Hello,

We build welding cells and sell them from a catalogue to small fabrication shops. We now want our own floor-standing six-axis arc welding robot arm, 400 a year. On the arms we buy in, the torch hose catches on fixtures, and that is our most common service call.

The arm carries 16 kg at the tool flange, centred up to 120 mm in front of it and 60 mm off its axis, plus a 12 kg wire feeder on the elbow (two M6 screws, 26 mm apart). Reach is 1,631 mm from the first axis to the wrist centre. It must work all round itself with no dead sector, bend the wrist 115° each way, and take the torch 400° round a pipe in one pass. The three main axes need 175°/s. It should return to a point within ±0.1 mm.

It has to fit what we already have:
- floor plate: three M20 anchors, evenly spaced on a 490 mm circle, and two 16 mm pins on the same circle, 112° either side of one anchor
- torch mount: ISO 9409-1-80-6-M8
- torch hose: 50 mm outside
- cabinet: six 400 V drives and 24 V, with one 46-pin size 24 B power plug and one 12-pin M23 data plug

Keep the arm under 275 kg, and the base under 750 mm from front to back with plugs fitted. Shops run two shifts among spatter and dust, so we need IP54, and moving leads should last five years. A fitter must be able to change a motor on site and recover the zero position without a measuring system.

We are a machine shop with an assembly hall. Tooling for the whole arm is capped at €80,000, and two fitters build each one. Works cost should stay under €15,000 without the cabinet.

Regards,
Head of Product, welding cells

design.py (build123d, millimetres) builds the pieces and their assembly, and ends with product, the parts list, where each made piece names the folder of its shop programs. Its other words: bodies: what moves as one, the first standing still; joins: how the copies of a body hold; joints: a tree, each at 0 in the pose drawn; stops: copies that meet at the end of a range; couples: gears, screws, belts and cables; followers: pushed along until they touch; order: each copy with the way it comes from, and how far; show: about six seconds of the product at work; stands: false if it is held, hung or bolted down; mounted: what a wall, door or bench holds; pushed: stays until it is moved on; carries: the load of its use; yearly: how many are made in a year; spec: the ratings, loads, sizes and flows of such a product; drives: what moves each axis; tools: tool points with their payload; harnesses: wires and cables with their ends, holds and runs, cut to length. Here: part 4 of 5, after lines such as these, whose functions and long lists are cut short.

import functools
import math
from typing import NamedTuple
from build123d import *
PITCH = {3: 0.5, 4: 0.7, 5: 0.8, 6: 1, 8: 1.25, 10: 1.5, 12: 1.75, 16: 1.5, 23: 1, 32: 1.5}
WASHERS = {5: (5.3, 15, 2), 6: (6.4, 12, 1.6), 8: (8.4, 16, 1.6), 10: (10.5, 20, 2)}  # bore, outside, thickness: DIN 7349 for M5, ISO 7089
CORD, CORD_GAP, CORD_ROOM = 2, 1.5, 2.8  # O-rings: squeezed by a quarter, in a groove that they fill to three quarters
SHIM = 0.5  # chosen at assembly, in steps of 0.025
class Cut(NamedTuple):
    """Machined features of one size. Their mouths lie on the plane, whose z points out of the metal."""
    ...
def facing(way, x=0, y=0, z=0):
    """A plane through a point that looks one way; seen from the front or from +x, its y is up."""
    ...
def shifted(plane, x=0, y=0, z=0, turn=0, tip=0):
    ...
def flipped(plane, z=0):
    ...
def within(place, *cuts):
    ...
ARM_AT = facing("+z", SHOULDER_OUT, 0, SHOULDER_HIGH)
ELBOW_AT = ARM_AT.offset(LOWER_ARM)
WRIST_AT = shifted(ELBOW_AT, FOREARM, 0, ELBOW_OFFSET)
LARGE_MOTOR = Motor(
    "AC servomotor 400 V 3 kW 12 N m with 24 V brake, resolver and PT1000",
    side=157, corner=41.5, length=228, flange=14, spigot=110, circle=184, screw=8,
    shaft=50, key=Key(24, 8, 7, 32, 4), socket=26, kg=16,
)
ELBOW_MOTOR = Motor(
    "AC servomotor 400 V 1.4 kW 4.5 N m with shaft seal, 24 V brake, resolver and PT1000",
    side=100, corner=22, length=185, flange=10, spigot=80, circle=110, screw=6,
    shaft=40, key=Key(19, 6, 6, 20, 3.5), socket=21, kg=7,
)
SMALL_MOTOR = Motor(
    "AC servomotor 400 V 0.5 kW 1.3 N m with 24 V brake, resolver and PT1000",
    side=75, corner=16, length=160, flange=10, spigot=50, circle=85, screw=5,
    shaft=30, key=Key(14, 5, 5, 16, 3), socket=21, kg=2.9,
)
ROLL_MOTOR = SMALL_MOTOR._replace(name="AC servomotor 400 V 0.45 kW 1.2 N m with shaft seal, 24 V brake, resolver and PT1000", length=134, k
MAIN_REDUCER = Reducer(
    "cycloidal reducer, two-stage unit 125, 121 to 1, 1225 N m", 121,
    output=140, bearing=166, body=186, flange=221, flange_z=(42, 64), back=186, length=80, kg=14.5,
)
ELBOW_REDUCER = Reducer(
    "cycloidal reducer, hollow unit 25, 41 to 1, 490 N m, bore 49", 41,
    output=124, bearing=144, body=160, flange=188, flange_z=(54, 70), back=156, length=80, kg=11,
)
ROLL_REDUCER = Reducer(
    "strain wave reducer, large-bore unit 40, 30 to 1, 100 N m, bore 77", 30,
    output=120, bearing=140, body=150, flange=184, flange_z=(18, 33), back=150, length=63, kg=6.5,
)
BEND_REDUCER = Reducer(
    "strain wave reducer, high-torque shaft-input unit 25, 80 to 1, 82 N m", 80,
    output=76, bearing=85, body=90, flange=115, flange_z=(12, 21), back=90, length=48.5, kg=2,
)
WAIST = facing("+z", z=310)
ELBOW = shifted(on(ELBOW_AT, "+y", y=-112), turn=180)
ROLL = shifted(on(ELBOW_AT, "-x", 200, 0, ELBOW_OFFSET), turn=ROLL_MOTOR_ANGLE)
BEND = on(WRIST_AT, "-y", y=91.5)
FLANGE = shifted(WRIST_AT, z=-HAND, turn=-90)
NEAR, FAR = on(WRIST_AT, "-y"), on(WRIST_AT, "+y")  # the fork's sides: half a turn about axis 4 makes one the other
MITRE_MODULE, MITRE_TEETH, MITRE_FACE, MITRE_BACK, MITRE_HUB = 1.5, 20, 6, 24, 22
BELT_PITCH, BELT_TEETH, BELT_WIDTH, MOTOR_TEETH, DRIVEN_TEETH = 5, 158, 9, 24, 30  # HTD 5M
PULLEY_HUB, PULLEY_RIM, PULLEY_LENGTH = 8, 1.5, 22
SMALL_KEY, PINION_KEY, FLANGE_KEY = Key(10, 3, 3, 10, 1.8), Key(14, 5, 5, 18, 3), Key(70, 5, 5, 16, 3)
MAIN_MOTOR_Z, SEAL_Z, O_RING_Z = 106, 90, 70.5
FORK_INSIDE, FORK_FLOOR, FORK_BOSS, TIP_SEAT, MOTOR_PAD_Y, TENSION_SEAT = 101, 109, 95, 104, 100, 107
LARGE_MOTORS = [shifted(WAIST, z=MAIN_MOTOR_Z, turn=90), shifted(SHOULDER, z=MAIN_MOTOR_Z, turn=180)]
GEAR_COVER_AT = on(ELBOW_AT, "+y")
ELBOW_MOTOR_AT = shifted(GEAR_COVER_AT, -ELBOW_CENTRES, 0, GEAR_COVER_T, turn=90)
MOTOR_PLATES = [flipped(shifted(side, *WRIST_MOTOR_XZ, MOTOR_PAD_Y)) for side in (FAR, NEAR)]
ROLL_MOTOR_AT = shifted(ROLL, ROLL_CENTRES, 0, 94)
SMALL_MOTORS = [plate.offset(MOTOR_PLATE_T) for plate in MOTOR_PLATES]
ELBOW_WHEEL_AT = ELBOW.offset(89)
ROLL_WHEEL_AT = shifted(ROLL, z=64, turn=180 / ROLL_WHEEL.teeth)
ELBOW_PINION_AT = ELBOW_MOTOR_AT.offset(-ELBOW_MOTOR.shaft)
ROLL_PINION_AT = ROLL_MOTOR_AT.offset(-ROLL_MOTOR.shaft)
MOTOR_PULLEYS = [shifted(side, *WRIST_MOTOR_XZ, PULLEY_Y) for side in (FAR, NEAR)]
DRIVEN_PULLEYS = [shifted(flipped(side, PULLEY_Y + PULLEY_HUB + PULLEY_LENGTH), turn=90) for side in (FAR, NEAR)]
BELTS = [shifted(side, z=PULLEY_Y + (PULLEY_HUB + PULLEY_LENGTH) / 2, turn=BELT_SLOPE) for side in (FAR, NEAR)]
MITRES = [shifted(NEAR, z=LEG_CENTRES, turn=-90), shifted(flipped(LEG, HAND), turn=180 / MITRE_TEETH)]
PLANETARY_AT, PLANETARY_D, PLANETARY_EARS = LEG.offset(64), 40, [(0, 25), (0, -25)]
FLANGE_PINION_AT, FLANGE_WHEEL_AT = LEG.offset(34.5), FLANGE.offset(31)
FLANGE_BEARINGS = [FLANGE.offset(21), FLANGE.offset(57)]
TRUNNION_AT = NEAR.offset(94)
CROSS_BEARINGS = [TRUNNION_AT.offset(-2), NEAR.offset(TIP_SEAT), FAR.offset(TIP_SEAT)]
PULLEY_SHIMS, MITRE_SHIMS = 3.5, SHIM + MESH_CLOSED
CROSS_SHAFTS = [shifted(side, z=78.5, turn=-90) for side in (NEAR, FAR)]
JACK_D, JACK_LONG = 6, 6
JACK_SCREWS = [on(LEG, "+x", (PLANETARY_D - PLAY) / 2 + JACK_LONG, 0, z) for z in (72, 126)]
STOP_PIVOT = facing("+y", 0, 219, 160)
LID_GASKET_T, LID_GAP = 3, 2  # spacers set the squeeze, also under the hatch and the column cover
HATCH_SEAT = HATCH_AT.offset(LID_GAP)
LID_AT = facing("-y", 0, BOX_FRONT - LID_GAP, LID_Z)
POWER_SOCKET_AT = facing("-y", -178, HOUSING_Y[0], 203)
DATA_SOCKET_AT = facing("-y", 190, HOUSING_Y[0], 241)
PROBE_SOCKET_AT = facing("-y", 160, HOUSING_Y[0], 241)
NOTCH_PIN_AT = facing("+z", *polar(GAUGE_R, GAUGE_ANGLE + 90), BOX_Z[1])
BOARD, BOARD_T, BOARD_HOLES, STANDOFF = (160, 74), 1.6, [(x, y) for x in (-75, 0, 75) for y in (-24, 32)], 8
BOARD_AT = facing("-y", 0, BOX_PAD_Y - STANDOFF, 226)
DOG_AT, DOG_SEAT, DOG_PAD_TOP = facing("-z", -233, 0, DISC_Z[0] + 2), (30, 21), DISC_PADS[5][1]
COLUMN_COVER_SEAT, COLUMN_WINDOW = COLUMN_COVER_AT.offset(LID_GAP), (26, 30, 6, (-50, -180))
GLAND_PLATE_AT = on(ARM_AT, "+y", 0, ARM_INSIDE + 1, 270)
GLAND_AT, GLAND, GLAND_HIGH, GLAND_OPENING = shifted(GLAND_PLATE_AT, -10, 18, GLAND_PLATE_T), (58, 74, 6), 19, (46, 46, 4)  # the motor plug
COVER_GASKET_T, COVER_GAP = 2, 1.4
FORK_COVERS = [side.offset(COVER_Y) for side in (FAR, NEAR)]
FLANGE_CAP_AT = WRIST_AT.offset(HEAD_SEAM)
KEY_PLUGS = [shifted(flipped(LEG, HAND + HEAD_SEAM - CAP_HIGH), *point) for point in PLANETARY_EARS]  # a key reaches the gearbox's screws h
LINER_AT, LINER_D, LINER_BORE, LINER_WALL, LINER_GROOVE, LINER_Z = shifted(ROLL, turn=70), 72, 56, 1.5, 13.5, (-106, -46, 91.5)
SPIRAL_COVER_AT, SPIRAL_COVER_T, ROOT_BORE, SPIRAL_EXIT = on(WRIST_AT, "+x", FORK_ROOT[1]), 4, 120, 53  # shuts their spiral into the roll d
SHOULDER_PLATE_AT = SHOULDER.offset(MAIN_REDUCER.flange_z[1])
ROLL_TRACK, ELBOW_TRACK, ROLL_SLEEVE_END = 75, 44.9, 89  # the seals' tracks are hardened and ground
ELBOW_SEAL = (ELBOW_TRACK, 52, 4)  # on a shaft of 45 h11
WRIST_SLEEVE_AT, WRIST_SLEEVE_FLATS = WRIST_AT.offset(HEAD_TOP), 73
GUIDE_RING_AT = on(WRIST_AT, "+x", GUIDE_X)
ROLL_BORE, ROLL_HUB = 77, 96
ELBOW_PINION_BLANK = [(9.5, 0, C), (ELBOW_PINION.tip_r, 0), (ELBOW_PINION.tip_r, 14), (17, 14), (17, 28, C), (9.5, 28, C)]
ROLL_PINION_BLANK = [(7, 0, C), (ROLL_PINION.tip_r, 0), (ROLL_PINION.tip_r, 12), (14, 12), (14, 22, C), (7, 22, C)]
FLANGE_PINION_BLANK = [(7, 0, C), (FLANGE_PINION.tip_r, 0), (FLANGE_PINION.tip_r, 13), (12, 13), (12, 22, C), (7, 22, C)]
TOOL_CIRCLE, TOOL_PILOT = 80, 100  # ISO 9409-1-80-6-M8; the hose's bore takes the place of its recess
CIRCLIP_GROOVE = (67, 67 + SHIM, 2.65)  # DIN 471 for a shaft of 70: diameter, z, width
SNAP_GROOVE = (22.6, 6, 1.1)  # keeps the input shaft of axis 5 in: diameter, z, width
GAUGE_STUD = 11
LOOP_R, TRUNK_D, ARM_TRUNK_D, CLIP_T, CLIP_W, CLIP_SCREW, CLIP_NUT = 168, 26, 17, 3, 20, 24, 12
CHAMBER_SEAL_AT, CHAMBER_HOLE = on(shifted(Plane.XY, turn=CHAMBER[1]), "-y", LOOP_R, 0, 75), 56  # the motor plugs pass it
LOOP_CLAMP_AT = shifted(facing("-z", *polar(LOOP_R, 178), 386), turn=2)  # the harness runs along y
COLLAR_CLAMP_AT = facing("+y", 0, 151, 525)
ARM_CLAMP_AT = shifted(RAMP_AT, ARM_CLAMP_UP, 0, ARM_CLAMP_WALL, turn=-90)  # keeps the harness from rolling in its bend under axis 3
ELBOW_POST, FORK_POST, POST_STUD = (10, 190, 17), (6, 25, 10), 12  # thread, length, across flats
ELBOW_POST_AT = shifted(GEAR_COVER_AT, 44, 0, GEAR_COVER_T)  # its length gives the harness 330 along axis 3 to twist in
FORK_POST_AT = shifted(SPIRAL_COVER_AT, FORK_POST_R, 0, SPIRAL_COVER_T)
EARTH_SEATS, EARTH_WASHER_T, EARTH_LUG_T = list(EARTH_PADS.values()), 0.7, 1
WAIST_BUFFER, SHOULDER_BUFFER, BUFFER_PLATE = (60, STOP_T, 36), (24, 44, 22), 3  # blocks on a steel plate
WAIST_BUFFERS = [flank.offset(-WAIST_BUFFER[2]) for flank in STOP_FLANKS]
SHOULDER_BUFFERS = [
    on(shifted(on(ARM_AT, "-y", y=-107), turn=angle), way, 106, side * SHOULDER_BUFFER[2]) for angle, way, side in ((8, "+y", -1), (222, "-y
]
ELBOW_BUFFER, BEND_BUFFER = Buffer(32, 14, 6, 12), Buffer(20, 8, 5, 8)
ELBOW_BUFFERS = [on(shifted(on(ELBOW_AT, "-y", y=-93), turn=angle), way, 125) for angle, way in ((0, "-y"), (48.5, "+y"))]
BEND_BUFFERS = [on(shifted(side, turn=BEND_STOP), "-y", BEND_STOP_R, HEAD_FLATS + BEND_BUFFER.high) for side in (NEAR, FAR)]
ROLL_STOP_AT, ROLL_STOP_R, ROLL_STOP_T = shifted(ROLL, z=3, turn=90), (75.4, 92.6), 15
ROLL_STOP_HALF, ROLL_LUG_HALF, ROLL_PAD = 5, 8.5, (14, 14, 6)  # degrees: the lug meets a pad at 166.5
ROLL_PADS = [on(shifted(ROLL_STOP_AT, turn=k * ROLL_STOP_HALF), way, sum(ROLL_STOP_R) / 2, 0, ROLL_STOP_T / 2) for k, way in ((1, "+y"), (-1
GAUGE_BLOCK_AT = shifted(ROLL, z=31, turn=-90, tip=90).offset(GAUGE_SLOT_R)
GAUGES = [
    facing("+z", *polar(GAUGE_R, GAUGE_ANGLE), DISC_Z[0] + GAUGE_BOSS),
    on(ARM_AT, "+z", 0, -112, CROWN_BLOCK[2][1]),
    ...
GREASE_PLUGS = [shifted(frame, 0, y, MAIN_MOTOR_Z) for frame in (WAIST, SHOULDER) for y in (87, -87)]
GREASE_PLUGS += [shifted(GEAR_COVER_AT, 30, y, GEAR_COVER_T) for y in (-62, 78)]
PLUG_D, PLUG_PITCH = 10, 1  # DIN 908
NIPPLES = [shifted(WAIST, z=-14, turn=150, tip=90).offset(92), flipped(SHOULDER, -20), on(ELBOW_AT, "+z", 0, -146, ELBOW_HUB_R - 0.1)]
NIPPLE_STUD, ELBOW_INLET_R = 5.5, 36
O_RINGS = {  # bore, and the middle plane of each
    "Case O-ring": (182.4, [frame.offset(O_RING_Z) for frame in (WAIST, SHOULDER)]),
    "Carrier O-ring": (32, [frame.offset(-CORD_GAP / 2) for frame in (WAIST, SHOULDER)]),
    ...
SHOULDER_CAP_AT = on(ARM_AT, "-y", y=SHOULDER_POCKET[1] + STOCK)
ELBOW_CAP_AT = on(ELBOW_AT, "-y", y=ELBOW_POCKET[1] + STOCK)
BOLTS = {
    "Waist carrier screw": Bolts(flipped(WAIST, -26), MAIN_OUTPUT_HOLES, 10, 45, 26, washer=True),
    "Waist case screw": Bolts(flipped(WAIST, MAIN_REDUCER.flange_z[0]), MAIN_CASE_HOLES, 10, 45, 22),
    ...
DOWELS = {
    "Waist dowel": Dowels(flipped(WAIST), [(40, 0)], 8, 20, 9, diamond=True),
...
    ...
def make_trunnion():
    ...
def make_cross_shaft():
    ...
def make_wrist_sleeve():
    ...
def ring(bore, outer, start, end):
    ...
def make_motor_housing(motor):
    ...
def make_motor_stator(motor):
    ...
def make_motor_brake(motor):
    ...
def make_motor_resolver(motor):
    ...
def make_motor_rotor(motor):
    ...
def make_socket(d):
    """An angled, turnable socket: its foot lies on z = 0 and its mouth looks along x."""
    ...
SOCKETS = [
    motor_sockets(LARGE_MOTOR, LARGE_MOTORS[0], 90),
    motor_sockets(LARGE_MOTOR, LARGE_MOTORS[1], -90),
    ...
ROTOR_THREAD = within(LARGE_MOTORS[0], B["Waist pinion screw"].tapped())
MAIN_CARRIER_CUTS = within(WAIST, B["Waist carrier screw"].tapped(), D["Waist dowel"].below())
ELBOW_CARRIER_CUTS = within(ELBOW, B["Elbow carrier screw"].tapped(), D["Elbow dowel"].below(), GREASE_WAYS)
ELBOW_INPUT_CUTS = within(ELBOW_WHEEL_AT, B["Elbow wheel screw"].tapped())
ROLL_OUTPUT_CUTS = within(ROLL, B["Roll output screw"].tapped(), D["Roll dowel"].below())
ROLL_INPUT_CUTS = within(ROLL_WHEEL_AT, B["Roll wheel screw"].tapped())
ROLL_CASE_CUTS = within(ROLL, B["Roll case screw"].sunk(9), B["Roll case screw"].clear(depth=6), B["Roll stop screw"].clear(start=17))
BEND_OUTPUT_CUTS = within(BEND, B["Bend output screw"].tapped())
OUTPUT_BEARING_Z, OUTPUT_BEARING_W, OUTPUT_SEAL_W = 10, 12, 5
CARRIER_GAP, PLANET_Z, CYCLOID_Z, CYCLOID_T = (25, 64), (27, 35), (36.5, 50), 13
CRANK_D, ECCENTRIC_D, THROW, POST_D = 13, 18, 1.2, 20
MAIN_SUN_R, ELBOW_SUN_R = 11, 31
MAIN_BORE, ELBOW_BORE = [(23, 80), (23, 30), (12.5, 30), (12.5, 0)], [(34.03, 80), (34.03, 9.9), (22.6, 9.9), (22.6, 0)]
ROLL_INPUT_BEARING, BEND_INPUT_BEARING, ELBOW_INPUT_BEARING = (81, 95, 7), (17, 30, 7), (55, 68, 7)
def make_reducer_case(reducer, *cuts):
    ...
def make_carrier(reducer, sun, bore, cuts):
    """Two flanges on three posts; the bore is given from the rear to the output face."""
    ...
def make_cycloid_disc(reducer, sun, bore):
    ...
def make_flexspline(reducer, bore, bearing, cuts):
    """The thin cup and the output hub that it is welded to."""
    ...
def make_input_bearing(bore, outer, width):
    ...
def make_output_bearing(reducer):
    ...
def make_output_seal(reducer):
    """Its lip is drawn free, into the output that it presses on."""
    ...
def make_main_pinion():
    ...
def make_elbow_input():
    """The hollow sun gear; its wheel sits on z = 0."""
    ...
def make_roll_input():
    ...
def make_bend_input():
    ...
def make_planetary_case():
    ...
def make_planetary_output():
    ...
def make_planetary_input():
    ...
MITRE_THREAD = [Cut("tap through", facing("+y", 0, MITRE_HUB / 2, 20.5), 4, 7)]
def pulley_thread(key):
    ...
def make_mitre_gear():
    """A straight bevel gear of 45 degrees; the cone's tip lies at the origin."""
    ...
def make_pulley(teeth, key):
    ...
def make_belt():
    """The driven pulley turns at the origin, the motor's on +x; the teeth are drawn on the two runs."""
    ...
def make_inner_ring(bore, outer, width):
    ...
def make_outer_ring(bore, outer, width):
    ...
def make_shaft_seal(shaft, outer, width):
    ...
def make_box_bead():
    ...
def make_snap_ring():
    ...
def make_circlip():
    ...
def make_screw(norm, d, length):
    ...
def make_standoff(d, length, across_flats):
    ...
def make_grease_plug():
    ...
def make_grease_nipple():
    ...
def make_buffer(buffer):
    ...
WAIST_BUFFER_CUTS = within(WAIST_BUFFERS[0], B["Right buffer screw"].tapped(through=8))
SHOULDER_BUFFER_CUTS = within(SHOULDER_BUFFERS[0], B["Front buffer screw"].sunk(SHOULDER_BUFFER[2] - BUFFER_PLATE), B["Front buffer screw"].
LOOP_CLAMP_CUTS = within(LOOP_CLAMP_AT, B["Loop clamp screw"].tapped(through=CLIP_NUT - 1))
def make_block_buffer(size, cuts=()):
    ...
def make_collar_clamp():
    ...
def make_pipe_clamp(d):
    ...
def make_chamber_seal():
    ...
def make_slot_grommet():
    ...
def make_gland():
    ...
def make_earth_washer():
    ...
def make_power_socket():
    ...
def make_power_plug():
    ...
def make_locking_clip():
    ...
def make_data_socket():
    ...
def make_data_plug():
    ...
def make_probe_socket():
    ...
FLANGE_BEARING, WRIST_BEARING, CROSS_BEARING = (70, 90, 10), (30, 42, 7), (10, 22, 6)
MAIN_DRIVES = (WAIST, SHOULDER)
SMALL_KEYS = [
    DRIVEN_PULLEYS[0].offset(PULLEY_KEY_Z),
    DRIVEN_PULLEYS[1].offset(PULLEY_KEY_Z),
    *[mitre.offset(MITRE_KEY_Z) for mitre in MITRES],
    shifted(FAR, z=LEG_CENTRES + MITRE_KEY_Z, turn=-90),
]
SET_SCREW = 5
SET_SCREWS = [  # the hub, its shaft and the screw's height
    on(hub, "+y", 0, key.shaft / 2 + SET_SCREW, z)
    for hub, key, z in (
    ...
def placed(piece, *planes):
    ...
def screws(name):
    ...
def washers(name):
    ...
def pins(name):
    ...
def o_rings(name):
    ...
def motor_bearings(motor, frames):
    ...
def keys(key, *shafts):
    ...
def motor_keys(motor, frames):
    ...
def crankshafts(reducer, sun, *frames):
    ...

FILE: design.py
def cycloid_discs(reducer, sun, bore, *frames):
    places = [shifted(frame, throw, 0, z) for frame in frames for z, throw in zip(CYCLOID_Z, (THROW, -THROW))]
    return placed(make_cycloid_disc(reducer, sun, bore), *places)


def bearing_pairs(reducer, *frames):
    heights = (OUTPUT_BEARING_Z, reducer.length - OUTPUT_BEARING_W)
    return placed(make_output_bearing(reducer), *[frame.offset(z) for frame in frames for z in heights])


if __name__ == "__main__":
    roll_case = make_reducer_case(ROLL_REDUCER, *ROLL_CASE_CUTS)
    main_case = make_reducer_case(MAIN_REDUCER, *within(WAIST, B["Waist case screw"].clear()))
    elbow_case = make_reducer_case(ELBOW_REDUCER, *within(ELBOW, B["Elbow case screw"].clear()))
    bend_case = make_reducer_case(BEND_REDUCER, *within(BEND, B["Bend case screw"].clear()))
    assembly = Compound(children=[
        Location() * make_base(),  # Base-1
        Location() * make_connector_box(),  # Connector box-1
        Location() * make_left_housing(),  # Left housing-1
        Location() * make_right_housing(),  # Right housing-1
        Location() * make_box_bead(),  # Box bead-1
        LID_AT.location * make_box_lid(),  # Box lid-1
        LID_AT.offset(-(LID_GAP + LID_GASKET_T) / 2).location * make_lid_gasket(),  # Lid gasket-1
        *placed(ring(5.3, 10, -LID_GAP, 0), *[shifted(LID_AT, x, y) for x, y in B["Lid screw"].points]),  # Lid spacer
        BOARD_AT.location * make_resolver_board(),  # Resolver board-1
        *placed(make_standoff(3, STANDOFF, 5.5), *[shifted(BOARD_AT, x, y, -STANDOFF) for x, y in BOARD_HOLES]),  # Board standoff
        *placed(make_earth_washer(), *EARTH_SEATS),  # Earth lock washer
        POWER_SOCKET_AT.location * make_power_socket(),  # Power socket-1
        POWER_SOCKET_AT.location * make_power_plug(),  # Power plug-1
        POWER_SOCKET_AT.location * make_locking_clip(),  # Locking clip-1
        DATA_SOCKET_AT.location * make_data_socket(),  # Data socket-1
        DATA_SOCKET_AT.location * make_data_plug(),  # Data plug-1
        PROBE_SOCKET_AT.location * make_probe_socket(),  # Probe socket-1
        NOTCH_PIN_AT.location * make_notch_pin(),  # Notch pin-1
        STOP_PIVOT.offset(0.25).location * make_trailing_stop(),  # Trailing stop-1
        STOP_PIVOT.location * make_pivot_bush(),  # Pivot bush-1
        DOG_AT.location * make_waist_dog(),  # Waist dog-1
        HATCH_SEAT.location * make_hatch(),  # Hatch-1
        HATCH_SEAT.offset(-(LID_GAP + LID_GASKET_T) / 2).location * make_hatch_gasket(),  # Hatch gasket-1
        *placed(ring(4.3, 10, -LID_GAP, 0), *[shifted(seat, x, y) for seat, name in ((HATCH_SEAT, "Hatch screw"), (COLUMN_COVER_SEAT, "Column cover screw")) for x, y in B[name].points]),  # Cover spacer
        CHAMBER_SEAL_AT.location * make_chamber_seal(),  # Chamber seal-1
        Location() * make_column(),  # Column-1
        COLUMN_COVER_SEAT.location * make_column_cover(),  # Column cover-1
        COLUMN_COVER_SEAT.offset(-(LID_GAP + LID_GASKET_T) / 2).location * make_column_cover_gasket(),  # Column cover gasket-1
        Location() * make_slot_grommet(),  # Slot grommet-1
        SHOULDER_PLATE_AT.location * make_shoulder_plate(),  # Shoulder plate-1
        *placed(main_case, *MAIN_DRIVES),  # Main reducer case
        *placed(make_carrier(MAIN_REDUCER, MAIN_SUN_R, MAIN_BORE, MAIN_CARRIER_CUTS), *MAIN_DRIVES),  # Main reducer carrier
        *crankshafts(MAIN_REDUCER, MAIN_SUN_R, *MAIN_DRIVES),  # Main crankshaft
        *cycloid_discs(MAIN_REDUCER, MAIN_SUN_R, 46, *MAIN_DRIVES),  # Main cycloid disc
        *bearing_pairs(MAIN_REDUCER, *MAIN_DRIVES),  # Main angular bearing
        *placed(make_output_seal(MAIN_REDUCER), *MAIN_DRIVES),  # Main output seal
        *placed(make_main_pinion(), *[motor.offset(-MAIN_MOTOR_Z) for motor in LARGE_MOTORS]),  # Main input pinion
        *placed(make_shaft_seal(40, 62, 7), *[flipped(drive, SEAL_Z + 7) for drive in MAIN_DRIVES]),  # Pinion seal
        *placed(ring(6.2, 9.9, -1, 0), B["Waist pinion screw"].plane, B["Shoulder pinion screw"].plane),  # Sealing ring
        *placed(make_motor_housing(LARGE_MOTOR), *LARGE_MOTORS),  # Large motor housing
        *placed(make_motor_stator(LARGE_MOTOR), *LARGE_MOTORS),  # Large motor stator
        *placed(make_motor_rotor(LARGE_MOTOR), *LARGE_MOTORS),  # Large motor rotor
        *placed(make_motor_brake(LARGE_MOTOR), *LARGE_MOTORS),  # Large motor brake
        *placed(make_motor_resolver(LARGE_MOTOR), *LARGE_MOTORS),  # Large motor resolver
        *motor_bearings(LARGE_MOTOR, LARGE_MOTORS),  # Large motor bearing
        *placed(make_socket(LARGE_MOTOR.socket), *SOCKETS[0], *SOCKETS[1]),  # Large motor socket
        *motor_keys(LARGE_MOTOR, LARGE_MOTORS),  # Large motor key
        ARM_AT.location * make_lower_arm(),  # Lower arm-1
        SHOULDER_CAP_AT.location * make_shoulder_cap(),  # Shoulder cap-1
        ELBOW_CAP_AT.location * make_elbow_cap(),  # Elbow cap-1
        GLAND_PLATE_AT.location * make_gland_plate(),  # Gland plate-1
        GLAND_AT.location * make_gland(),  # Gland-1
        ELBOW_AT.location * make_elbow_housing(),  # Elbow housing-1
        GEAR_COVER_AT.location * make_gear_cover(),  # Gear cover-1
        GEAR_COVER_AT.location * make_elbow_sleeve(),  # Elbow sleeve-1
        ELBOW.offset(-CORD_GAP - ELBOW_SEAL[2]).location * make_shaft_seal(*ELBOW_SEAL),  # Elbow sleeve seal-1
        ELBOW.location * elbow_case,  # Elbow reducer case-1
        ELBOW.location * make_carrier(ELBOW_REDUCER, ELBOW_SUN_R, ELBOW_BORE, ELBOW_CARRIER_CUTS),  # Elbow reducer carrier-1
        *crankshafts(ELBOW_REDUCER, ELBOW_SUN_R, ELBOW),  # Elbow crankshaft
        *cycloid_discs(ELBOW_REDUCER, ELBOW_SUN_R, 65, ELBOW),  # Elbow cycloid disc
        *placed(make_input_bearing(*ELBOW_INPUT_BEARING), ELBOW.offset(17), ELBOW.offset(80)),  # Elbow input bearing
        *bearing_pairs(ELBOW_REDUCER, ELBOW),  # Elbow angular bearing
        ELBOW.location * make_output_seal(ELBOW_REDUCER),  # Elbow output seal-1
        ELBOW_WHEEL_AT.location * make_elbow_input(),  # Elbow reducer input-1
        ELBOW_WHEEL_AT.location * make_elbow_wheel(),  # Elbow wheel-1
        ELBOW_PINION_AT.location * make_elbow_pinion(),  # Elbow pinion-1
        *placed(make_motor_housing(ELBOW_MOTOR), ELBOW_MOTOR_AT),  # Elbow motor housing
        *placed(make_motor_stator(ELBOW_MOTOR), ELBOW_MOTOR_AT),  # Elbow motor stator
        *placed(make_motor_rotor(ELBOW_MOTOR), ELBOW_MOTOR_AT),  # Elbow motor rotor
        *placed(make_motor_brake(ELBOW_MOTOR), ELBOW_MOTOR_AT),  # Elbow motor brake
        *placed(make_motor_resolver(ELBOW_MOTOR), ELBOW_MOTOR_AT),  # Elbow motor resolver
        *motor_bearings(ELBOW_MOTOR, [ELBOW_MOTOR_AT]),  # Elbow motor bearing
        *placed(make_socket(ELBOW_MOTOR.socket), *SOCKETS[2]),  # Elbow motor socket
        *motor_keys(ELBOW_MOTOR, [ELBOW_MOTOR_AT]),  # Elbow motor key
        ROLL.location * make_roll_housing(),  # Roll housing-1
        ROLL.location * make_roll_drum(),  # Roll drum-1
        ROLL.location * make_roll_sleeve(),  # Roll sleeve-1
        LINER_AT.location * make_hose_liner(),  # Hose liner-1
        ROLL_STOP_AT.location * make_roll_stop(),  # Roll stop-1
        GAUGE_BLOCK_AT.location * make_gauge_block(),  # Gauge block-1
        ROLL.location * roll_case,  # Roll reducer case-1
        ROLL.location * make_flexspline(ROLL_REDUCER, ROLL_BORE, ROLL_INPUT_BEARING, ROLL_OUTPUT_CUTS),  # Roll flexspline-1
        ROLL.offset(CARRIER_GAP[0]).location * make_input_bearing(*ROLL_INPUT_BEARING),  # Roll input bearing-1
        ROLL.offset(OUTPUT_BEARING_Z).location * make_output_bearing(ROLL_REDUCER),  # Roll crossed roller bearing-1
        ROLL.location * make_output_seal(ROLL_REDUCER),  # Roll output seal-1
        ROLL_WHEEL_AT.location * make_roll_input(),  # Roll wave generator-1
        ROLL_WHEEL_AT.location * make_roll_wheel(),  # Roll wheel-1
        ROLL_PINION_AT.location * make_roll_pinion(),  # Roll pinion-1
        ROLL.offset(-12).location * make_shaft_seal(ROLL_TRACK, 90, 8),  # Sleeve seal-1
        *placed(make_motor_housing(ROLL_MOTOR), ROLL_MOTOR_AT),  # Roll motor housing
        *placed(make_motor_stator(ROLL_MOTOR), ROLL_MOTOR_AT),  # Roll motor stator
        *placed(make_motor_rotor(ROLL_MOTOR), ROLL_MOTOR_AT),  # Roll motor rotor
        *placed(make_motor_brake(ROLL_MOTOR), ROLL_MOTOR_AT),  # Roll motor brake
        *placed(make_motor_resolver(ROLL_MOTOR), ROLL_MOTOR_AT),  # Roll motor resolver
        *motor_bearings(ROLL_MOTOR, [ROLL_MOTOR_AT]),  # Roll motor bearing
        *placed(make_socket(ROLL_MOTOR.socket), *SOCKETS[3]),  # Roll motor socket
        *motor_keys(ROLL_MOTOR, [ROLL_MOTOR_AT]),  # Roll motor key
        *placed(make_motor_housing(SMALL_MOTOR), *SMALL_MOTORS),  # Small motor housing
        *placed(make_motor_stator(SMALL_MOTOR), *SMALL_MOTORS),  # Small motor stator
        *placed(make_motor_rotor(SMALL_MOTOR), *SMALL_MOTORS),  # Small motor rotor
        *placed(make_motor_brake(SMALL_MOTOR), *SMALL_MOTORS),  # Small motor brake
        *placed(make_motor_resolver(SMALL_MOTOR), *SMALL_MOTORS),  # Small motor resolver
        *motor_bearings(SMALL_MOTOR, SMALL_MOTORS),  # Small motor bearing
        *placed(make_socket(SMALL_MOTOR.socket), *SOCKETS[4], *SOCKETS[5]),  # Small motor socket
        *motor_keys(SMALL_MOTOR, SMALL_MOTORS),  # Small motor key
        WRIST_AT.location * make_fork(),  # Fork-1
        *placed(make_fork_cover(), *FORK_COVERS),  # Fork cover
        *placed(make_fork_gasket(), *[cover.offset(-(COVER_GAP + COVER_GASKET_T) / 2) for cover in FORK_COVERS]),  # Fork gasket
        *placed(make_motor_plate(), *MOTOR_PLATES),  # Motor plate
        GUIDE_RING_AT.location * make_guide_ring(),  # Guide ring-1
        SPIRAL_COVER_AT.location * make_spiral_cover(),  # Spiral cover-1
        *placed(make_pulley(MOTOR_TEETH, SMALL_MOTOR.key), *MOTOR_PULLEYS),  # Motor pulley
        *placed(make_pulley(DRIVEN_TEETH, SMALL_KEY), *DRIVEN_PULLEYS),  # Driven pulley
        *placed(make_belt(), *BELTS),  # Belt
        FAR.offset(TIP_SEAT).location * make_bend_hub(),  # Bend hub-1
        NEAR.offset(TIP_SEAT).location * make_bearing_cap(),  # Bearing cap-1
        BEND.location * bend_case,  # Bend reducer case-1
        BEND.location * make_flexspline(BEND_REDUCER, 17.1, BEND_INPUT_BEARING, BEND_OUTPUT_CUTS),  # Bend flexspline-1
        BEND.offset(CARRIER_GAP[0]).location * make_input_bearing(*BEND_INPUT_BEARING),  # Bend input bearing-1
        BEND.offset(OUTPUT_BEARING_Z).location * make_output_bearing(BEND_REDUCER),  # Bend crossed roller bearing-1
        BEND.location * make_output_seal(BEND_REDUCER),  # Bend output seal-1
        shifted(BEND, turn=90).location * make_bend_input(),  # Bend wave generator-1
        WRIST_AT.location * make_wrist_body(),  # Wrist body-1
        TRUNNION_AT.location * make_trunnion(),  # Trunnion-1
        TRUNNION_AT.offset(7.5).location * make_inner_ring(*WRIST_BEARING),  # Wrist bearing inner-1
        TRUNNION_AT.offset(7.5).location * make_outer_ring(*WRIST_BEARING),  # Wrist bearing outer-1
        *placed(make_cross_shaft(), *CROSS_SHAFTS),  # Cross shaft
        *placed(make_inner_ring(*CROSS_BEARING), *CROSS_BEARINGS),  # Cross bearing inner
        *placed(make_outer_ring(*CROSS_BEARING), *CROSS_BEARINGS),  # Cross bearing outer
        *placed(make_mitre_gear(), *MITRES),  # Mitre gear
        PLANETARY_AT.location * make_planetary_case(),  # Planetary case-1
        PLANETARY_AT.location * make_planetary_output(),  # Planetary output-1
        MITRES[1].location * make_planetary_input(),  # Planetary input-1
        FLANGE_PINION_AT.location * make_flange_pinion(),  # Flange pinion-1
        FLANGE_WHEEL_AT.location * make_flange_wheel(),  # Flange wheel-1
        FLANGE.location * make_tool_flange(),  # Tool flange-1
        *keys(FLANGE_KEY, FLANGE.offset(FLANGE_KEY_Z)),  # Flange key
        *placed(make_inner_ring(*FLANGE_BEARING), *FLANGE_BEARINGS),  # Flange bearing inner
        *placed(make_outer_ring(*FLANGE_BEARING), *FLANGE_BEARINGS),  # Flange bearing outer
        FLANGE.offset(CIRCLIP_GROOVE[1]).location * make_circlip(),  # Circlip-1
        FLANGE.offset(CIRCLIP_GROOVE[1]).location * ring(70.1, 77, -SHIM, 0),  # Shaft shim-1
        FLANGE.offset(CIRCLIP_GROOVE[1]).location * ring(84, 89.8, -SHIM, 0),  # Housing shim-1
        MITRES[0].offset(MITRE_BACK).location * ring(10.1, 16, 0, MITRE_SHIMS),  # Mitre shim-1
        *placed(ring(10.1, 16, 0, PULLEY_SHIMS), *[pulley.offset(PULLEY_LENGTH) for pulley in DRIVEN_PULLEYS]),  # Pulley shim
        FAR.offset(TIP_SEAT + SNAP_GROOVE[1]).location * make_snap_ring(),  # Snap ring-1
        FLANGE.offset(6.5).location * make_shaft_seal(TOOL_PILOT, 115, 9),  # Flange seal-1
        FLANGE_CAP_AT.location * make_flange_cap(),  # Flange cap-1
        WRIST_SLEEVE_AT.location * make_wrist_sleeve(),  # Wrist sleeve-1
        *keys(SMALL_KEY, *SMALL_KEYS),  # Small key
        *keys(PINION_KEY, FLANGE_PINION_AT.offset(PINION_KEY_Z)),  # Pinion key
        *placed(make_screw("ISO4026", 4, SET_SCREW), *SET_SCREWS),  # Set screw
        *placed(make_gauge_cartridge(), *GAUGES),  # Gauge cartridge
        *placed(make_screw("ISO4026", JACK_D, JACK_LONG), *JACK_SCREWS),  # Jack screw
        *placed(make_screw("ISO4026", JACK_D, JACK_LONG), *KEY_PLUGS),  # Blanking screw
        *placed(make_block_buffer(WAIST_BUFFER, WAIST_BUFFER_CUTS), *WAIST_BUFFERS),  # Waist buffer
        *placed(make_block_buffer(SHOULDER_BUFFER, SHOULDER_BUFFER_CUTS), *SHOULDER_BUFFERS),  # Shoulder buffer
        *placed(make_buffer(ELBOW_BUFFER), *ELBOW_BUFFERS),  # Elbow buffer
        *placed(make_block_buffer(ROLL_PAD), *ROLL_PADS),  # Roll buffer
        *placed(make_buffer(BEND_BUFFER), *BEND_BUFFERS),  # Bend buffer
        *placed(make_grease_nipple(), *NIPPLES),  # Grease nipple
        *placed(make_grease_plug(), *GREASE_PLUGS),  # Grease plug
        *o_rings("Case O-ring"),  # Case O-ring
        *o_rings("Carrier O-ring"),  # Carrier O-ring
        *o_rings("Elbow carrier O-ring"),  # Elbow carrier O-ring
        *o_rings("Elbow sleeve O-ring"),  # Elbow sleeve O-ring
        *o_rings("Elbow motor O-ring"),  # Elbow motor O-ring
        *o_rings("Roll output O-ring"),  # Roll output O-ring
        *o_rings("Roll sleeve O-ring"),  # Roll sleeve O-ring
        *o_rings("Roll motor O-ring"),  # Roll motor O-ring
        LOOP_CLAMP_AT.location * make_pipe_clamp(TRUNK_D),  # Loop clamp-1
        ARM_CLAMP_AT.location * make_pipe_clamp(ARM_TRUNK_D),  # Arm clamp-1
        COLLAR_CLAMP_AT.location * make_collar_clamp(),  # Collar clamp-1
        ELBOW_POST_AT.location * make_standoff(*ELBOW_POST),  # Elbow post-1
        FORK_POST_AT.location * make_standoff(*FORK_POST),  # Fork post-1
        *screws("Waist carrier screw"),  # Waist carrier screw
        *screws("Waist case screw"),  # Waist case screw
        *screws("Waist pinion screw"),  # Waist pinion screw
        *screws("Waist motor screw"),  # Waist motor screw
        *screws("Shoulder case screw"),  # Shoulder case screw
        *screws("Shoulder carrier screw"),  # Shoulder carrier screw
        *screws("Shoulder pinion screw"),  # Shoulder pinion screw
        *screws("Shoulder motor screw"),  # Shoulder motor screw
        *screws("Shoulder cap screw"),  # Shoulder cap screw
        *screws("Elbow cap screw"),  # Elbow cap screw
        *screws("Gland plate screw"),  # Gland plate screw
        *screws("Elbow carrier screw"),  # Elbow carrier screw
        *screws("Elbow case screw"),  # Elbow case screw
        *screws("Elbow wheel screw"),  # Elbow wheel screw
        *screws("Gear cover screw"),  # Gear cover screw
        *screws("Elbow sleeve screw"),  # Elbow sleeve screw
        *screws("Roll sleeve screw"),  # Roll sleeve screw
        *screws("Elbow motor screw"),  # Elbow motor screw
        *screws("Roll case screw"),  # Roll case screw
        *screws("Roll wheel screw"),  # Roll wheel screw
        *screws("Roll motor screw"),  # Roll motor screw
        *screws("Roll output screw"),  # Roll output screw
        *screws("Fork screw"),  # Fork screw
        *screws("Guide ring screw"),  # Guide ring screw

        *screws("Spiral cover screw"),  # Spiral cover screw
        *screws("Bend case screw"),  # Bend case screw
        *screws("Bend output screw"),  # Bend output screw
        *screws("Bend hub screw"),  # Bend hub screw
        *screws("Bearing cap screw"),  # Bearing cap screw
        *screws("Trunnion screw"),  # Trunnion screw
        *screws("Planetary screw"),  # Planetary screw
        *screws("Flange cap screw"),  # Flange cap screw
        *screws("Wrist sleeve screw"),  # Wrist sleeve screw
        *screws("Bend motor screw"),  # Bend motor screw
        *screws("Flange motor screw"),  # Flange motor screw
        *screws("Far tension screw"),  # Far tension screw
        *screws("Near tension screw"),  # Near tension screw
        *screws("Far cover screw"),  # Far cover screw
        *screws("Near cover screw"),  # Near cover screw
        *screws("Column cover screw"),  # Column cover screw
        *screws("Box screw"),  # Box screw
        *screws("Lid screw"),  # Lid screw
        *screws("Left housing screw"),  # Left housing screw
        *screws("Right housing screw"),  # Right housing screw
        *screws("Power socket screw"),  # Power socket screw
        *screws("Data socket screw"),  # Data socket screw
        *screws("Board screw"),  # Board screw
        *screws("Base earth screw"),  # Base earth screw
        *screws("Column earth screw"),  # Column earth screw
        *screws("Arm earth screw"),  # Arm earth screw
        *screws("Elbow earth screw"),  # Elbow earth screw
        *screws("Fork earth screw"),  # Fork earth screw
        *screws("Pivot screw"),  # Pivot screw
        *screws("Dog screw"),  # Dog screw
        *screws("Right buffer screw"),  # Right buffer screw
        *screws("Left buffer screw"),  # Left buffer screw
        *screws("Front buffer screw"),  # Front buffer screw
        *screws("Rear buffer screw"),  # Rear buffer screw
        *screws("Roll stop screw"),  # Roll stop screw
        *screws("Gauge block screw"),  # Gauge block screw
        *screws("Hatch screw"),  # Hatch screw
        *screws("Gland screw"),  # Gland screw
        *screws("Loop clamp screw"),  # Loop clamp screw
        *screws("Collar clamp screw"),  # Collar clamp screw
        *screws("Arm clamp screw"),  # Arm clamp screw
        *washers("Waist carrier washer"),  # Waist carrier washer
        *washers("Shoulder case washer"),  # Shoulder case washer
        *washers("Shoulder carrier washer"),  # Shoulder carrier washer
        *washers("Elbow carrier washer"),  # Elbow carrier washer
        *washers("Roll output washer"),  # Roll output washer
        *washers("Spiral cover washer"),  # Spiral cover washer
        *washers("Far tension washer"),  # Far tension washer
        *washers("Near tension washer"),  # Near tension washer
        *pins("Waist dowel"),  # Waist dowel
        *pins("Shoulder dowel"),  # Shoulder dowel
        *pins("Elbow dowel"),  # Elbow dowel
        *pins("Roll dowel"),  # Roll dowel
        *pins("Fork dowel"),  # Fork dowel
        *pins("Gear cover dowel"),  # Gear cover dowel
        *pins("Gear cover diamond pin"),  # Gear cover diamond pin
    ])


# ---------------------------------------------------------------- parts list

IVORY, GREY, MOTOR_GREY, AMBER = "#ecead0 paint", "#918b7b paint", "#8f8880 paint", "#e2dcb4 plastic"
CAST, WROUGHT, SHEET = "aluminium A356", "aluminium 6061-T6", "aluminium 5052-H32"  # the foundry heat-treats the castings to T6
ALLOY, GEAR_STEEL, ACETAL = "alloy steel 42CrMo4", "case-hardening steel 16MnCr5", "acetal (POM)"


def threads(cuts):
    return [
        {"male": False, "d": c.size, "pitch": c.pitch, "from": c.plane.from_local_coords((x, y, 0)), "to": c.plane.from_local_coords((x, y, -c.depth))}
        for c in cuts
        if "tap" in c.kind
        for x, y in c.points
    ]


def stud(d, length, start=0, fine=0):
    return [{"male": True, "d": d, "pitch": fine or PITCH[d], "from": [0, 0, -start], "to": [0, 0, -length]}]


def bought(name, material, finish, grams, cuts=(), **more):
    tapped = {"threads": threads(cuts)} if cuts else {}
    return {"bought": name, "material": material, "finish": finish, "grams": round(grams, 1), **tapped, **more}


def motor_pieces(size, motor):
    shares = {
        "housing": ("aluminium", MOTOR_GREY, 0.24),
        "stator": ("electrical steel and copper", "copper", 0.4),
        "rotor": ("steel", "bright steel", 0.2),
        "brake": ("steel", "blackened steel", 0.11),
        "resolver": ("steel", "brass", 0.01),
        "bearing": ("bearing steel", "ground steel", 0.01),
        "socket": ("zinc", "nickel", 0.01),
    }
    pieces = {f"{size} motor {part}": bought(motor.name, m, f, 1000 * motor.kg * share) for part, (m, f, share) in shares.items()}
    if motor is LARGE_MOTOR:
        pieces["Large motor rotor"]["threads"] = threads(ROTOR_THREAD)
    return {**pieces, f"{size} motor key": parallel_key(motor.key)}


def reducer_piece(reducer, share, finish="bright steel", cuts=()):
    return bought(reducer.name, "rubber FKM" if "rubber" in finish else "alloy steel", finish, 1000 * reducer.kg * share, cuts)


def parallel_key(key):
    grams = key.width * key.height * key.length / 135
    return bought(f"parallel key DIN6885 A {key.width} x {key.height} x {key.length}, steel C45", "steel C45", "bright steel", grams)


def dowel_pin(joint):
    if not joint.diamond:
        return {"bought": f"ISO2338 {joint.d}x{joint.length}"}
    name = f"diamond locating pin {joint.d} x {joint.length}, shank p6, head f7 x {joint.proud}, hardened and ground"
    return bought(name, "bearing steel", "ground steel", joint.d**2 * (joint.length - joint.proud / 2) / 162)


def standoff(d, length, grams):
    tapped, end = threads([Cut("tap", facing("+z", z=length), d, 2 * d)]), min(2 * d, POST_STUD)
    return bought(f"male-female hexagon standoff M{d} x {length} + {end}, steel", "steel", "zinc steel", grams, threads=stud(d, end) + tapped)


def round_buffer(buffer, grams):
    name = f"polyurethane stop buffer {buffer.d} x {buffer.high}, 92 Shore A, with stud M{buffer.thread}"
    return bought(name, "steel and polyurethane", AMBER, grams, threads=stud(buffer.thread, buffer.stud))


def block_buffer(size, fixing, grams, cuts=()):
    name = "polyurethane block buffer {} x {} x {}, 92 Shore A, on a steel plate with {}".format(*size, fixing)
    return bought(name, "steel and polyurethane", AMBER, grams, cuts)


MADE = {  # material, finish, machined features
    "Base": (CAST, GREY, BASE_CUTS),
    "Connector box": (CAST, GREY, BOX_CUTS),
    "Left housing": (CAST, GREY, LEFT_HOUSING_CUTS),
    "Right housing": (CAST, GREY, RIGHT_HOUSING_CUTS),
    "Box lid": (SHEET, GREY, []),
    "Lid gasket": ("foam", "black rubber", []),
    "Resolver board": ("FR4", "green plastic", []),
    "Notch pin": ("free-cutting steel 11SMnPb30", GREY, []),
    "Trailing stop": ("structural steel S355", "zinc steel", []),
    "Pivot bush": ("phosphor bronze", "bronze", []),
    "Column": (CAST, IVORY, COLUMN_CUTS),
    "Column cover": (SHEET, IVORY, []),
    "Column cover gasket": ("foam", "black rubber", []),
    "Shoulder plate": (WROUGHT, IVORY, SHOULDER_PLATE_CUTS),
    "Lower arm": (CAST, IVORY, LOWER_ARM_CUTS),
    "Shoulder cap": (SHEET, IVORY, []),
    "Elbow cap": (SHEET, IVORY, []),
    "Gland plate": (SHEET, IVORY, GLAND_PLATE_CUTS),
    "Elbow housing": (CAST, IVORY, ELBOW_HOUSING_CUTS),
    "Gear cover": (WROUGHT, IVORY, GEAR_COVER_CUTS),
    "Elbow sleeve": ("steel C45", "blackened steel", []),
    "Elbow wheel": (GEAR_STEEL, "blackened steel", []),
    "Elbow pinion": (GEAR_STEEL, "blackened steel", set_screw_hole(ELBOW_PINION_BLANK)),
    "Roll housing": (WROUGHT, IVORY, ROLL_HOUSING_CUTS),
    "Roll drum": (WROUGHT, IVORY, ROLL_DRUM_CUTS),
    "Roll sleeve": ("steel C45", "blackened steel", []),
    "Roll wheel": (GEAR_STEEL, "blackened steel", []),
    "Roll pinion": (GEAR_STEEL, "blackened steel", set_screw_hole(ROLL_PINION_BLANK)),
    "Fork": (CAST, IVORY, FORK_CUTS),
    "Fork cover": (CAST, IVORY, []),
    "Fork gasket": ("foam", "black rubber", []),
    "Motor plate": ("mild steel S235", "zinc steel", MOTOR_PLATE_CUTS),
    "Guide ring": (ACETAL, "#ecead0 plastic", []),
    "Bend hub": (WROUGHT, "aluminium", []),
    "Bearing cap": (WROUGHT, "aluminium", []),
    "Wrist body": (CAST, IVORY, WRIST_BODY_CUTS),
    "Trunnion": (ALLOY, "blackened steel", []),
    "Cross shaft": (ALLOY, "blackened steel", []),
    "Flange pinion": (GEAR_STEEL, "blackened steel", set_screw_hole(FLANGE_PINION_BLANK)),
    "Flange wheel": (GEAR_STEEL, "blackened steel", []),
    "Tool flange": (ALLOY, "nickel", TOOL_FLANGE_CUTS),
    "Flange cap": (WROUGHT, IVORY, FLANGE_CAP_CUTS),
    "Wrist sleeve": (ACETAL, "#ecead0 plastic", []),
    "Gauge cartridge": ("stainless steel 303", "stainless steel", []),
    "Waist dog": (ALLOY, "zinc steel", WAIST_DOG_CUTS),
    "Hatch": (SHEET, GREY, []),
    "Hatch gasket": ("foam", "black rubber", []),
    "Hose liner": ("PA12", "white plastic", []),
    "Spiral cover": ("PA12", "white plastic", []),
    "Roll stop": ("structural steel S355", "zinc steel", ROLL_STOP_CUTS),
    "Gauge block": ("mild steel S235", IVORY, GAUGE_BLOCK_CUTS),
}
BELT = f"timing belt round-tooth {BELT_PITCH} mm, {BELT_WIDTH} wide, endless, {BELT_PITCH * BELT_TEETH} long, {BELT_TEETH} teeth"
RINGS = ("inner", "outer")
PLANETARY = "precision planetary gearbox 40, 10 to 1, 14 N m rated, 25 N m peak, 3 arcmin, 1.6 kN radial, output shaft 14, with input shaft"
POWER_CONNECTOR = "heavy-duty connector size 24 B, 46 pins, 500 V 16 A, bulkhead housing with side-entry hood"
PIECES = {
    **{name: {"folder": name.lower().replace(" ", "_"), "material": m, "finish": f, "threads": threads(cuts)} for name, (m, f, cuts) in MADE.items()},
    **motor_pieces("Large", LARGE_MOTOR),
    **motor_pieces("Elbow", ELBOW_MOTOR),
    **motor_pieces("Roll", ROLL_MOTOR),
    **motor_pieces("Small", SMALL_MOTOR),
    "Main reducer case": reducer_piece(MAIN_REDUCER, 0.32, IVORY),
    "Main reducer carrier": reducer_piece(MAIN_REDUCER, 0.36, cuts=MAIN_CARRIER_CUTS),
    "Main crankshaft": reducer_piece(MAIN_REDUCER, 0.016, "blackened steel"),
    "Main cycloid disc": reducer_piece(MAIN_REDUCER, 0.08, "ground steel"),
    "Main angular bearing": reducer_piece(MAIN_REDUCER, 0.04),
    "Main output seal": reducer_piece(MAIN_REDUCER, 0.003, "black rubber"),
    "Main input pinion": reducer_piece(MAIN_REDUCER, 0.03),
    "Elbow reducer case": reducer_piece(ELBOW_REDUCER, 0.34, IVORY),
    "Elbow reducer carrier": reducer_piece(ELBOW_REDUCER, 0.31, cuts=ELBOW_CARRIER_CUTS),
    "Elbow crankshaft": reducer_piece(ELBOW_REDUCER, 0.011, "blackened steel"),
    "Elbow cycloid disc": reducer_piece(ELBOW_REDUCER, 0.07, "ground steel"),
    "Elbow input bearing": reducer_piece(ELBOW_REDUCER, 0.006),
    "Elbow angular bearing": reducer_piece(ELBOW_REDUCER, 0.04),
    "Elbow output seal": reducer_piece(ELBOW_REDUCER, 0.003, "black rubber"),
    "Elbow reducer input": reducer_piece(ELBOW_REDUCER, 0.08, cuts=ELBOW_INPUT_CUTS),
    "Roll reducer case": reducer_piece(ROLL_REDUCER, 0.53, "grey steel"),
    "Roll flexspline": reducer_piece(ROLL_REDUCER, 0.25, cuts=ROLL_OUTPUT_CUTS),
    "Roll input bearing": reducer_piece(ROLL_REDUCER, 0.012),
    "Roll crossed roller bearing": reducer_piece(ROLL_REDUCER, 0.06),
    "Roll output seal": reducer_piece(ROLL_REDUCER, 0.005, "black rubber"),
    "Roll wave generator": reducer_piece(ROLL_REDUCER, 0.135, cuts=ROLL_INPUT_CUTS),
    "Bend reducer case": reducer_piece(BEND_REDUCER, 0.37, "grey steel"),
    "Bend flexspline": reducer_piece(BEND_REDUCER, 0.4, cuts=BEND_OUTPUT_CUTS),
    "Bend input bearing": reducer_piece(BEND_REDUCER, 0.005),
    "Bend crossed roller bearing": reducer_piece(BEND_REDUCER, 0.05),
    "Bend output seal": reducer_piece(BEND_REDUCER, 0.005, "black rubber"),
    "Bend wave generator": reducer_piece(BEND_REDUCER, 0.165),
    **{
        f"Planetary {part}": bought(PLANETARY, "alloy steel", "bright steel", grams)
        for part, grams in (("case", 380), ("output", 180), ("input", 60))
    },
    "Mitre gear": bought("straight mitre gear, module 1.5, 20 teeth, bore 10, keyway, hardened", "steel C45", "blackened steel", 38, MITRE_THREAD),
    "Motor pulley": bought("timing pulley HTD 5M, 24 teeth, 9 mm belt, bore 14, keyway", "aluminium 6061", "aluminium", 42, pulley_thread(SMALL_MOTOR.key)),
    "Driven pulley": bought("timing pulley HTD 5M, 30 teeth, 9 mm belt, bore 10, keyway", "aluminium 6061", "aluminium", 68, pulley_thread(SMALL_KEY)),
    "Belt": bought(BELT, "rubber", "black rubber", 24, flexible=True),
    **{f"Flange bearing {part}": bought("thin section bearing 70 x 90 x 10, radial, sealed, 12 kN", "bearing steel", "ground steel", 68) for part in RINGS},
    **{f"Wrist bearing {part}": bought("thin section bearing 30 x 42 x 7, radial, sealed, 2.9 kN", "bearing steel", "ground steel", 13) for part in RINGS},
    **{f"Cross bearing {part}": {"bought": "BEARING 6900"} for part in RINGS},  # sealed on both sides
    "Pinion seal": bought("rotary shaft seal 40 x 62 x 7, type A, fkm", "rubber FKM", "black rubber", 26),
    "Sleeve seal": bought("rotary shaft seal 75 x 90 x 8, type A, fkm", "rubber FKM", "black rubber", 32),
    "Flange seal": bought("rotary shaft seal 100 x 115 x 9, type A, fkm", "rubber FKM", "black rubber", 46),
    "Elbow sleeve seal": bought("single-lip sealing ring G 45 x 52 x 4, nbr", "rubber NBR", "black rubber", 5),
    **{name: {"bought": f"ORING {bore}x{CORD}"} for name, (bore, _) in O_RINGS.items()},
    "Sealing ring": bought("flat sealing ring DIN 7603 6 x 10 x 1, copper, for M6", "copper", "copper", 0.4),
    "Box bead": bought("polyurethane joint sealant, from the cartridge", "polyurethane", GREY, 12),
    "Lid spacer": bought("spacer ring 5.3 x 10 x 2, aluminium", "aluminium 6061", "aluminium", 0.3),
    "Cover spacer": bought("spacer ring 4.3 x 10 x 2, aluminium", "aluminium 6061", "aluminium", 0.3),
    "Mitre shim": bought(f"shim rings 10 x 16, steel, DIN 988, a pack of {MITRE_SHIMS}", "steel", "bright steel", 0.6),
    "Pulley shim": bought(f"shim rings 10 x 16, steel, DIN 988, a pack of {PULLEY_SHIMS}", "steel", "bright steel", 3.4),
    "Shaft shim": bought(f"bearing shim 70 x 77 x {SHIM}, steel", "steel", "bright steel", 3),
    "Housing shim": bought(f"bearing shim 84 x 90 x {SHIM}, steel", "steel", "bright steel", 3),
    "Snap ring": bought("bore snap ring SB 22 x 1, groove 22.6 x 1.1", "spring steel", "blackened steel", 0.5, flexible=True),
    "Circlip": bought("external circlip DIN471 70 x 2.5", "spring steel", "blackened steel", 22, flexible=True),
    "Flange key": parallel_key(FLANGE_KEY),
    "Small key": parallel_key(SMALL_KEY),
    "Pinion key": parallel_key(PINION_KEY),
    "Earth lock washer": bought("serrated lock washer DIN6798 A 6.4, for the earth lug", "spring steel", "zinc steel", 0.4),
    "Set screw": {"bought": f"ISO4026 M4x{SET_SCREW}"},
    "Jack screw": {"bought": f"ISO4026 M{JACK_D}x{JACK_LONG}"},
    "Blanking screw": {"bought": f"ISO4026 M{JACK_D}x{JACK_LONG}"},
    "Waist buffer": block_buffer(WAIST_BUFFER, "two threads M6", 105, WAIST_BUFFER_CUTS),
    "Shoulder buffer": block_buffer(SHOULDER_BUFFER, "two holes for M4", 46),
    "Elbow buffer": round_buffer(ELBOW_BUFFER, 26),
    "Roll buffer": bought("polyurethane pad {} x {} x {}, 92 Shore A".format(*ROLL_PAD), "polyurethane", AMBER, 1.4),
    "Bend buffer": round_buffer(BEND_BUFFER, 7),
    "Grease nipple": bought(
        "cone-head lubricating nipple M10 x 1, straight", "zinc steel", "zinc steel", 6.1, threads=stud(PLUG_D, NIPPLE_STUD, fine=PLUG_PITCH),
    ),
    "Grease plug": bought("screw plug DIN908 M10x1, steel, with captive seal", "mild steel S235", "zinc steel", 7, threads=stud(PLUG_D, 8, fine=PLUG_PITCH)),
    "Collar clamp": bought(f"heavy hose clamp for {TRUNK_D} mm, one foot, 20 wide, lined steel", "zinc steel", "zinc steel", 20),
    "Loop clamp": bought(f"hinged pipe clamp for {TRUNK_D} mm, with nut M8, 20 wide, lined steel", "zinc steel", "zinc steel", 40, LOOP_CLAMP_CUTS),
    "Arm clamp": bought(f"hinged pipe clamp for {ARM_TRUNK_D} mm, with nut M8, 20 wide, lined steel", "zinc steel", "zinc steel", 32, LOOP_CLAMP_CUTS),
    "Chamber seal": bought(f"split strain relief grommet, IP54, for {TRUNK_D} mm in a hole of {CHAMBER_HOLE}", "rubber EPDM", "black rubber", 45, flexible=True),
    "Slot grommet": bought("grommet strip for a 15 mm edge, EPDM, cut to 340", "rubber EPDM", "black rubber", 14),
    "Gland": bought(f"split cable entry frame, IP54, for a cut-out of 46 x 46, with a grommet for {ARM_TRUNK_D} mm", "PA6", "black plastic", 70),
    "Board standoff": standoff(3, STANDOFF, 1.6),
    "Elbow post": standoff(*ELBOW_POST[:2], 368),
    "Fork post": standoff(*FORK_POST[:2], 17),
    "Power socket": bought(POWER_CONNECTOR, "aluminium", GREY, 420),
    "Power plug": bought(POWER_CONNECTOR, "aluminium", GREY, 560),
    "Locking clip": bought("locking clip for a heavy-duty connector size 24 B, spring steel in a plastic grip", "PA6", GREY, 35),
    "Data socket": bought("M23 signal flange socket, 12 pins", "zinc", "nickel", 45, threads=stud(23, -6, -15)),
    "Data plug": bought("M23 angled signal plug, 12 pins", "zinc", "nickel", 130, [Cut("tap", facing("-z", z=8), 23, 7)]),
    "Probe socket": bought("screw-in M12 sensor socket, 4 pins, thread M16 x 1.5", "brass", "nickel", 16, threads=stud(16, 10)),
    **{name: {"bought": f"{joint.norm} M{joint.d}x{joint.length}"} for name, joint in BOLTS.items()},
    **{name: dowel_pin(joint) for name, joint in DOWELS.items()},
}
for name, joint in WASHED.items():
    bore, outside, thick = WASHERS[joint.d]
    norm = "DIN7349" if joint.d == 5 else "ISO7089 300 HV"
    PIECES[name] = bought(f"hardened washer {norm} M{joint.d}, {bore} x {outside} x {thick}", "steel", "zinc steel", (outside**2 - bore**2) * thick / 162)
PIECES["Gauge cartridge"]["threads"] = stud(8, GAUGE_STUD, 2.5)
PIECES["Notch pin"]["threads"] = stud(12, 14, 3.5)
PIECES["Lid screw"]["finish"] = GREY
PIECES["Hatch screw"]["finish"] = GREY
PIECES["Column cover screw"]["finish"] = IVORY

# ---------------------------------------------------------------- bodies and joints

MOTOR_COPIES = {1: ("Large", 1), 2: ("Large", 2), 3: ("Elbow", 1), 4: ("Roll", 1), 5: ("Small", 1), 6: ("Small", 2)}


def copies(*names):
    """Names without a number stand for all screws or pins of a joint, or for a piece's only copy."""
    joints = {**BOLTS, **WASHED, **DOWELS}
    counts = [len(joints[name].points) if name in joints else 1 for name in names]
    return [name if name[-1].isdigit() or name[0] == "@" else f"{name}-{k + 1}" for name, count in zip(names, counts) for k in range(count)]


def pair(name, n=1):
    return f"{name}-{2 * n - 1}", f"{name}-{2 * n}"


def motor_part(axis, part):
    size, n = MOTOR_COPIES[axis]
    return f"{size} motor {part}-{n}"


def motor_case(axis):
    size, n = MOTOR_COPIES[axis]
    singles = [motor_part(axis, part) for part in ("housing", "stator", "brake", "resolver")]
    return [*singles, *pair(f"{size} motor bearing", n), *pair(f"{size} motor socket", n)]


def rotor(axis):
    return motor_part(axis, "rotor"), motor_part(axis, "key")


def main_case_copies(n):
    return f"Main reducer case-{n}", *pair("Main angular bearing", n), f"Main output seal-{n}"


def carrier(size, n=1):
    return f"{size} reducer carrier-{n}", *pair(f"{size} cycloid disc", n), *[f"{size} crankshaft-{3 * n - k}" for k in range(3)]


ELBOW_CASE = ("Elbow reducer case", *pair("Elbow angular bearing"), *pair("Elbow input bearing"), "Elbow output seal")
BEND_OUTPUT = ("Bend flexspline", "Bend input bearing")
ROLL_CASE = ("Roll reducer case", "Roll input bearing", "Roll crossed roller bearing", "Roll output seal")
BEND_CASE = ("Bend reducer case", "Bend crossed roller bearing", "Bend output seal")
BODIES = {
    "base": copies("Base", *carrier("Main")),
    "column": copies(
        "Column", "Column cover", "Column cover screw", "Shoulder plate", *main_case_copies(1), *main_case_copies(2),
        "Column cover gasket", *pair("Cover spacer", 3),
        *pair("Pinion seal"), *pair("Case O-ring"), *motor_case(1), *motor_case(2), "Waist case screw", "Waist motor screw",
        "Shoulder case screw", "Shoulder motor screw", *pair("Grease plug"), *pair("Grease plug", 2), *pair("Gauge cartridge"),
        "Shoulder case washer", "Waist dog", "Dog screw", "Loop clamp", "Loop clamp screw", "Collar clamp", "Collar clamp screw",
        "Earth lock washer-2", "Column earth screw", "Slot grommet",
    ),
    "lower arm": copies(
        "Lower arm", *carrier("Main", 2), *carrier("Elbow"), "Shoulder carrier screw", "Elbow carrier screw",
        "Shoulder dowel", "Elbow dowel", "Shoulder cap", "Shoulder cap screw", "Elbow cap", "Elbow cap screw", "Gland plate",
        "Gland plate screw", "Gland", "Gland screw", *pair("Shoulder buffer"), "Front buffer screw", "Rear buffer screw",
        "Shoulder carrier washer", "Elbow carrier washer", "Grease nipple-2", "Grease nipple-3", "Carrier O-ring-2", "Elbow carrier O-ring",
        "Elbow sleeve seal", "Earth lock washer-3", "Arm earth screw", "Arm clamp", "Arm clamp screw",
    ),
    "elbow": copies(
        "Elbow housing", "Gear cover", "Gear cover screw", "Gear cover dowel", "Gear cover diamond pin", "Elbow sleeve", "Elbow post", *ELBOW_CASE,
        "Elbow case screw", *motor_case(3), "Elbow motor screw", "Roll housing", *ROLL_CASE, "Roll case screw", "Hose liner",
        "Roll stop", "Roll stop screw", *pair("Roll buffer"), *pair("Elbow buffer"), "Gauge block", "Gauge block screw",
        "Gauge cartridge-3", "Earth lock washer-4", "Elbow earth screw",
        "Roll sleeve", *motor_case(4), "Roll motor screw", "Gauge cartridge-4", *pair("Grease plug", 3),
        *[f"{joint} {part}" for joint in ("Elbow", "Roll") for part in ("sleeve screw", "sleeve O-ring", "motor O-ring")],
    ),
    "fork": copies(
        "Fork", "Roll drum", "Roll flexspline", "Roll output screw", "Roll output washer", "Roll dowel", "Sleeve seal",
        "Fork screw", "Fork dowel", *pair("Fork cover"), *pair("Fork gasket"), "Far cover screw", "Near cover screw",
        *pair("Motor plate"), "Far tension screw", "Near tension screw", *motor_case(5), *motor_case(6), "Bend motor screw",
        "Flange motor screw", "Guide ring", "Guide ring screw", *pair("Belt"), "Bend hub", "Bend hub screw", "Bend output screw",
        *BEND_OUTPUT, "Bearing cap", "Bearing cap screw", "Wrist bearing outer", "Gauge cartridge-5",
        *pair("Bend buffer"), "Fork post", "Spiral cover", "Spiral cover screw", "Spiral cover washer", "Cross bearing outer-3", "Snap ring", "Roll output O-ring",
        "Far tension washer", "Near tension washer", "Earth lock washer-5", "Fork earth screw",
    ),
    "wrist": copies(
        "Wrist body", *BEND_CASE, "Bend case screw", "Trunnion", "Trunnion screw", "Wrist bearing inner",
        *pair("Cross bearing outer"), "Planetary case", "Planetary screw", *pair("Flange bearing outer"), "Flange seal",
        "Flange cap", "Flange cap screw", "Wrist sleeve", "Wrist sleeve screw", "Gauge cartridge-6", "Housing shim",
        *pair("Jack screw"), *pair("Blanking screw"),
    ),
    "flange": copies("Tool flange", "Flange wheel", "Flange key", *pair("Flange bearing inner"), "Shaft shim", "Circlip"),
    "trailing stop": copies("Trailing stop"),
    "waist rotor": copies(*rotor(1), "Main input pinion-1", "Sealing ring-1", "Waist pinion screw"),
    "shoulder rotor": copies(*rotor(2), "Main input pinion-2", "Sealing ring-2", "Shoulder pinion screw"),
    "elbow input": copies("Elbow reducer input", "Elbow wheel", "Elbow wheel screw"),
    "elbow rotor": copies(*rotor(3), "Elbow pinion", "Set screw-1"),
    "roll input": copies("Roll wave generator", "Roll wheel", "Roll wheel screw"),
    "roll rotor": copies(*rotor(4), "Roll pinion", "Set screw-2"),
    "bend input": copies(
        "Bend wave generator", "Cross shaft-2", "Cross bearing inner-3", "Driven pulley-1", "Small key-1", "Small key-5",
        "Set screw-5", "Pulley shim-1",
    ),
    "bend rotor": copies(*rotor(5), "Motor pulley-1", "Set screw-3"),
    "flange pinion": copies("Planetary output", "Flange pinion", "Pinion key", "Set screw-9"),
    "leg shaft": copies("Planetary input", "Mitre gear-2", "Small key-4", "Set screw-8"),
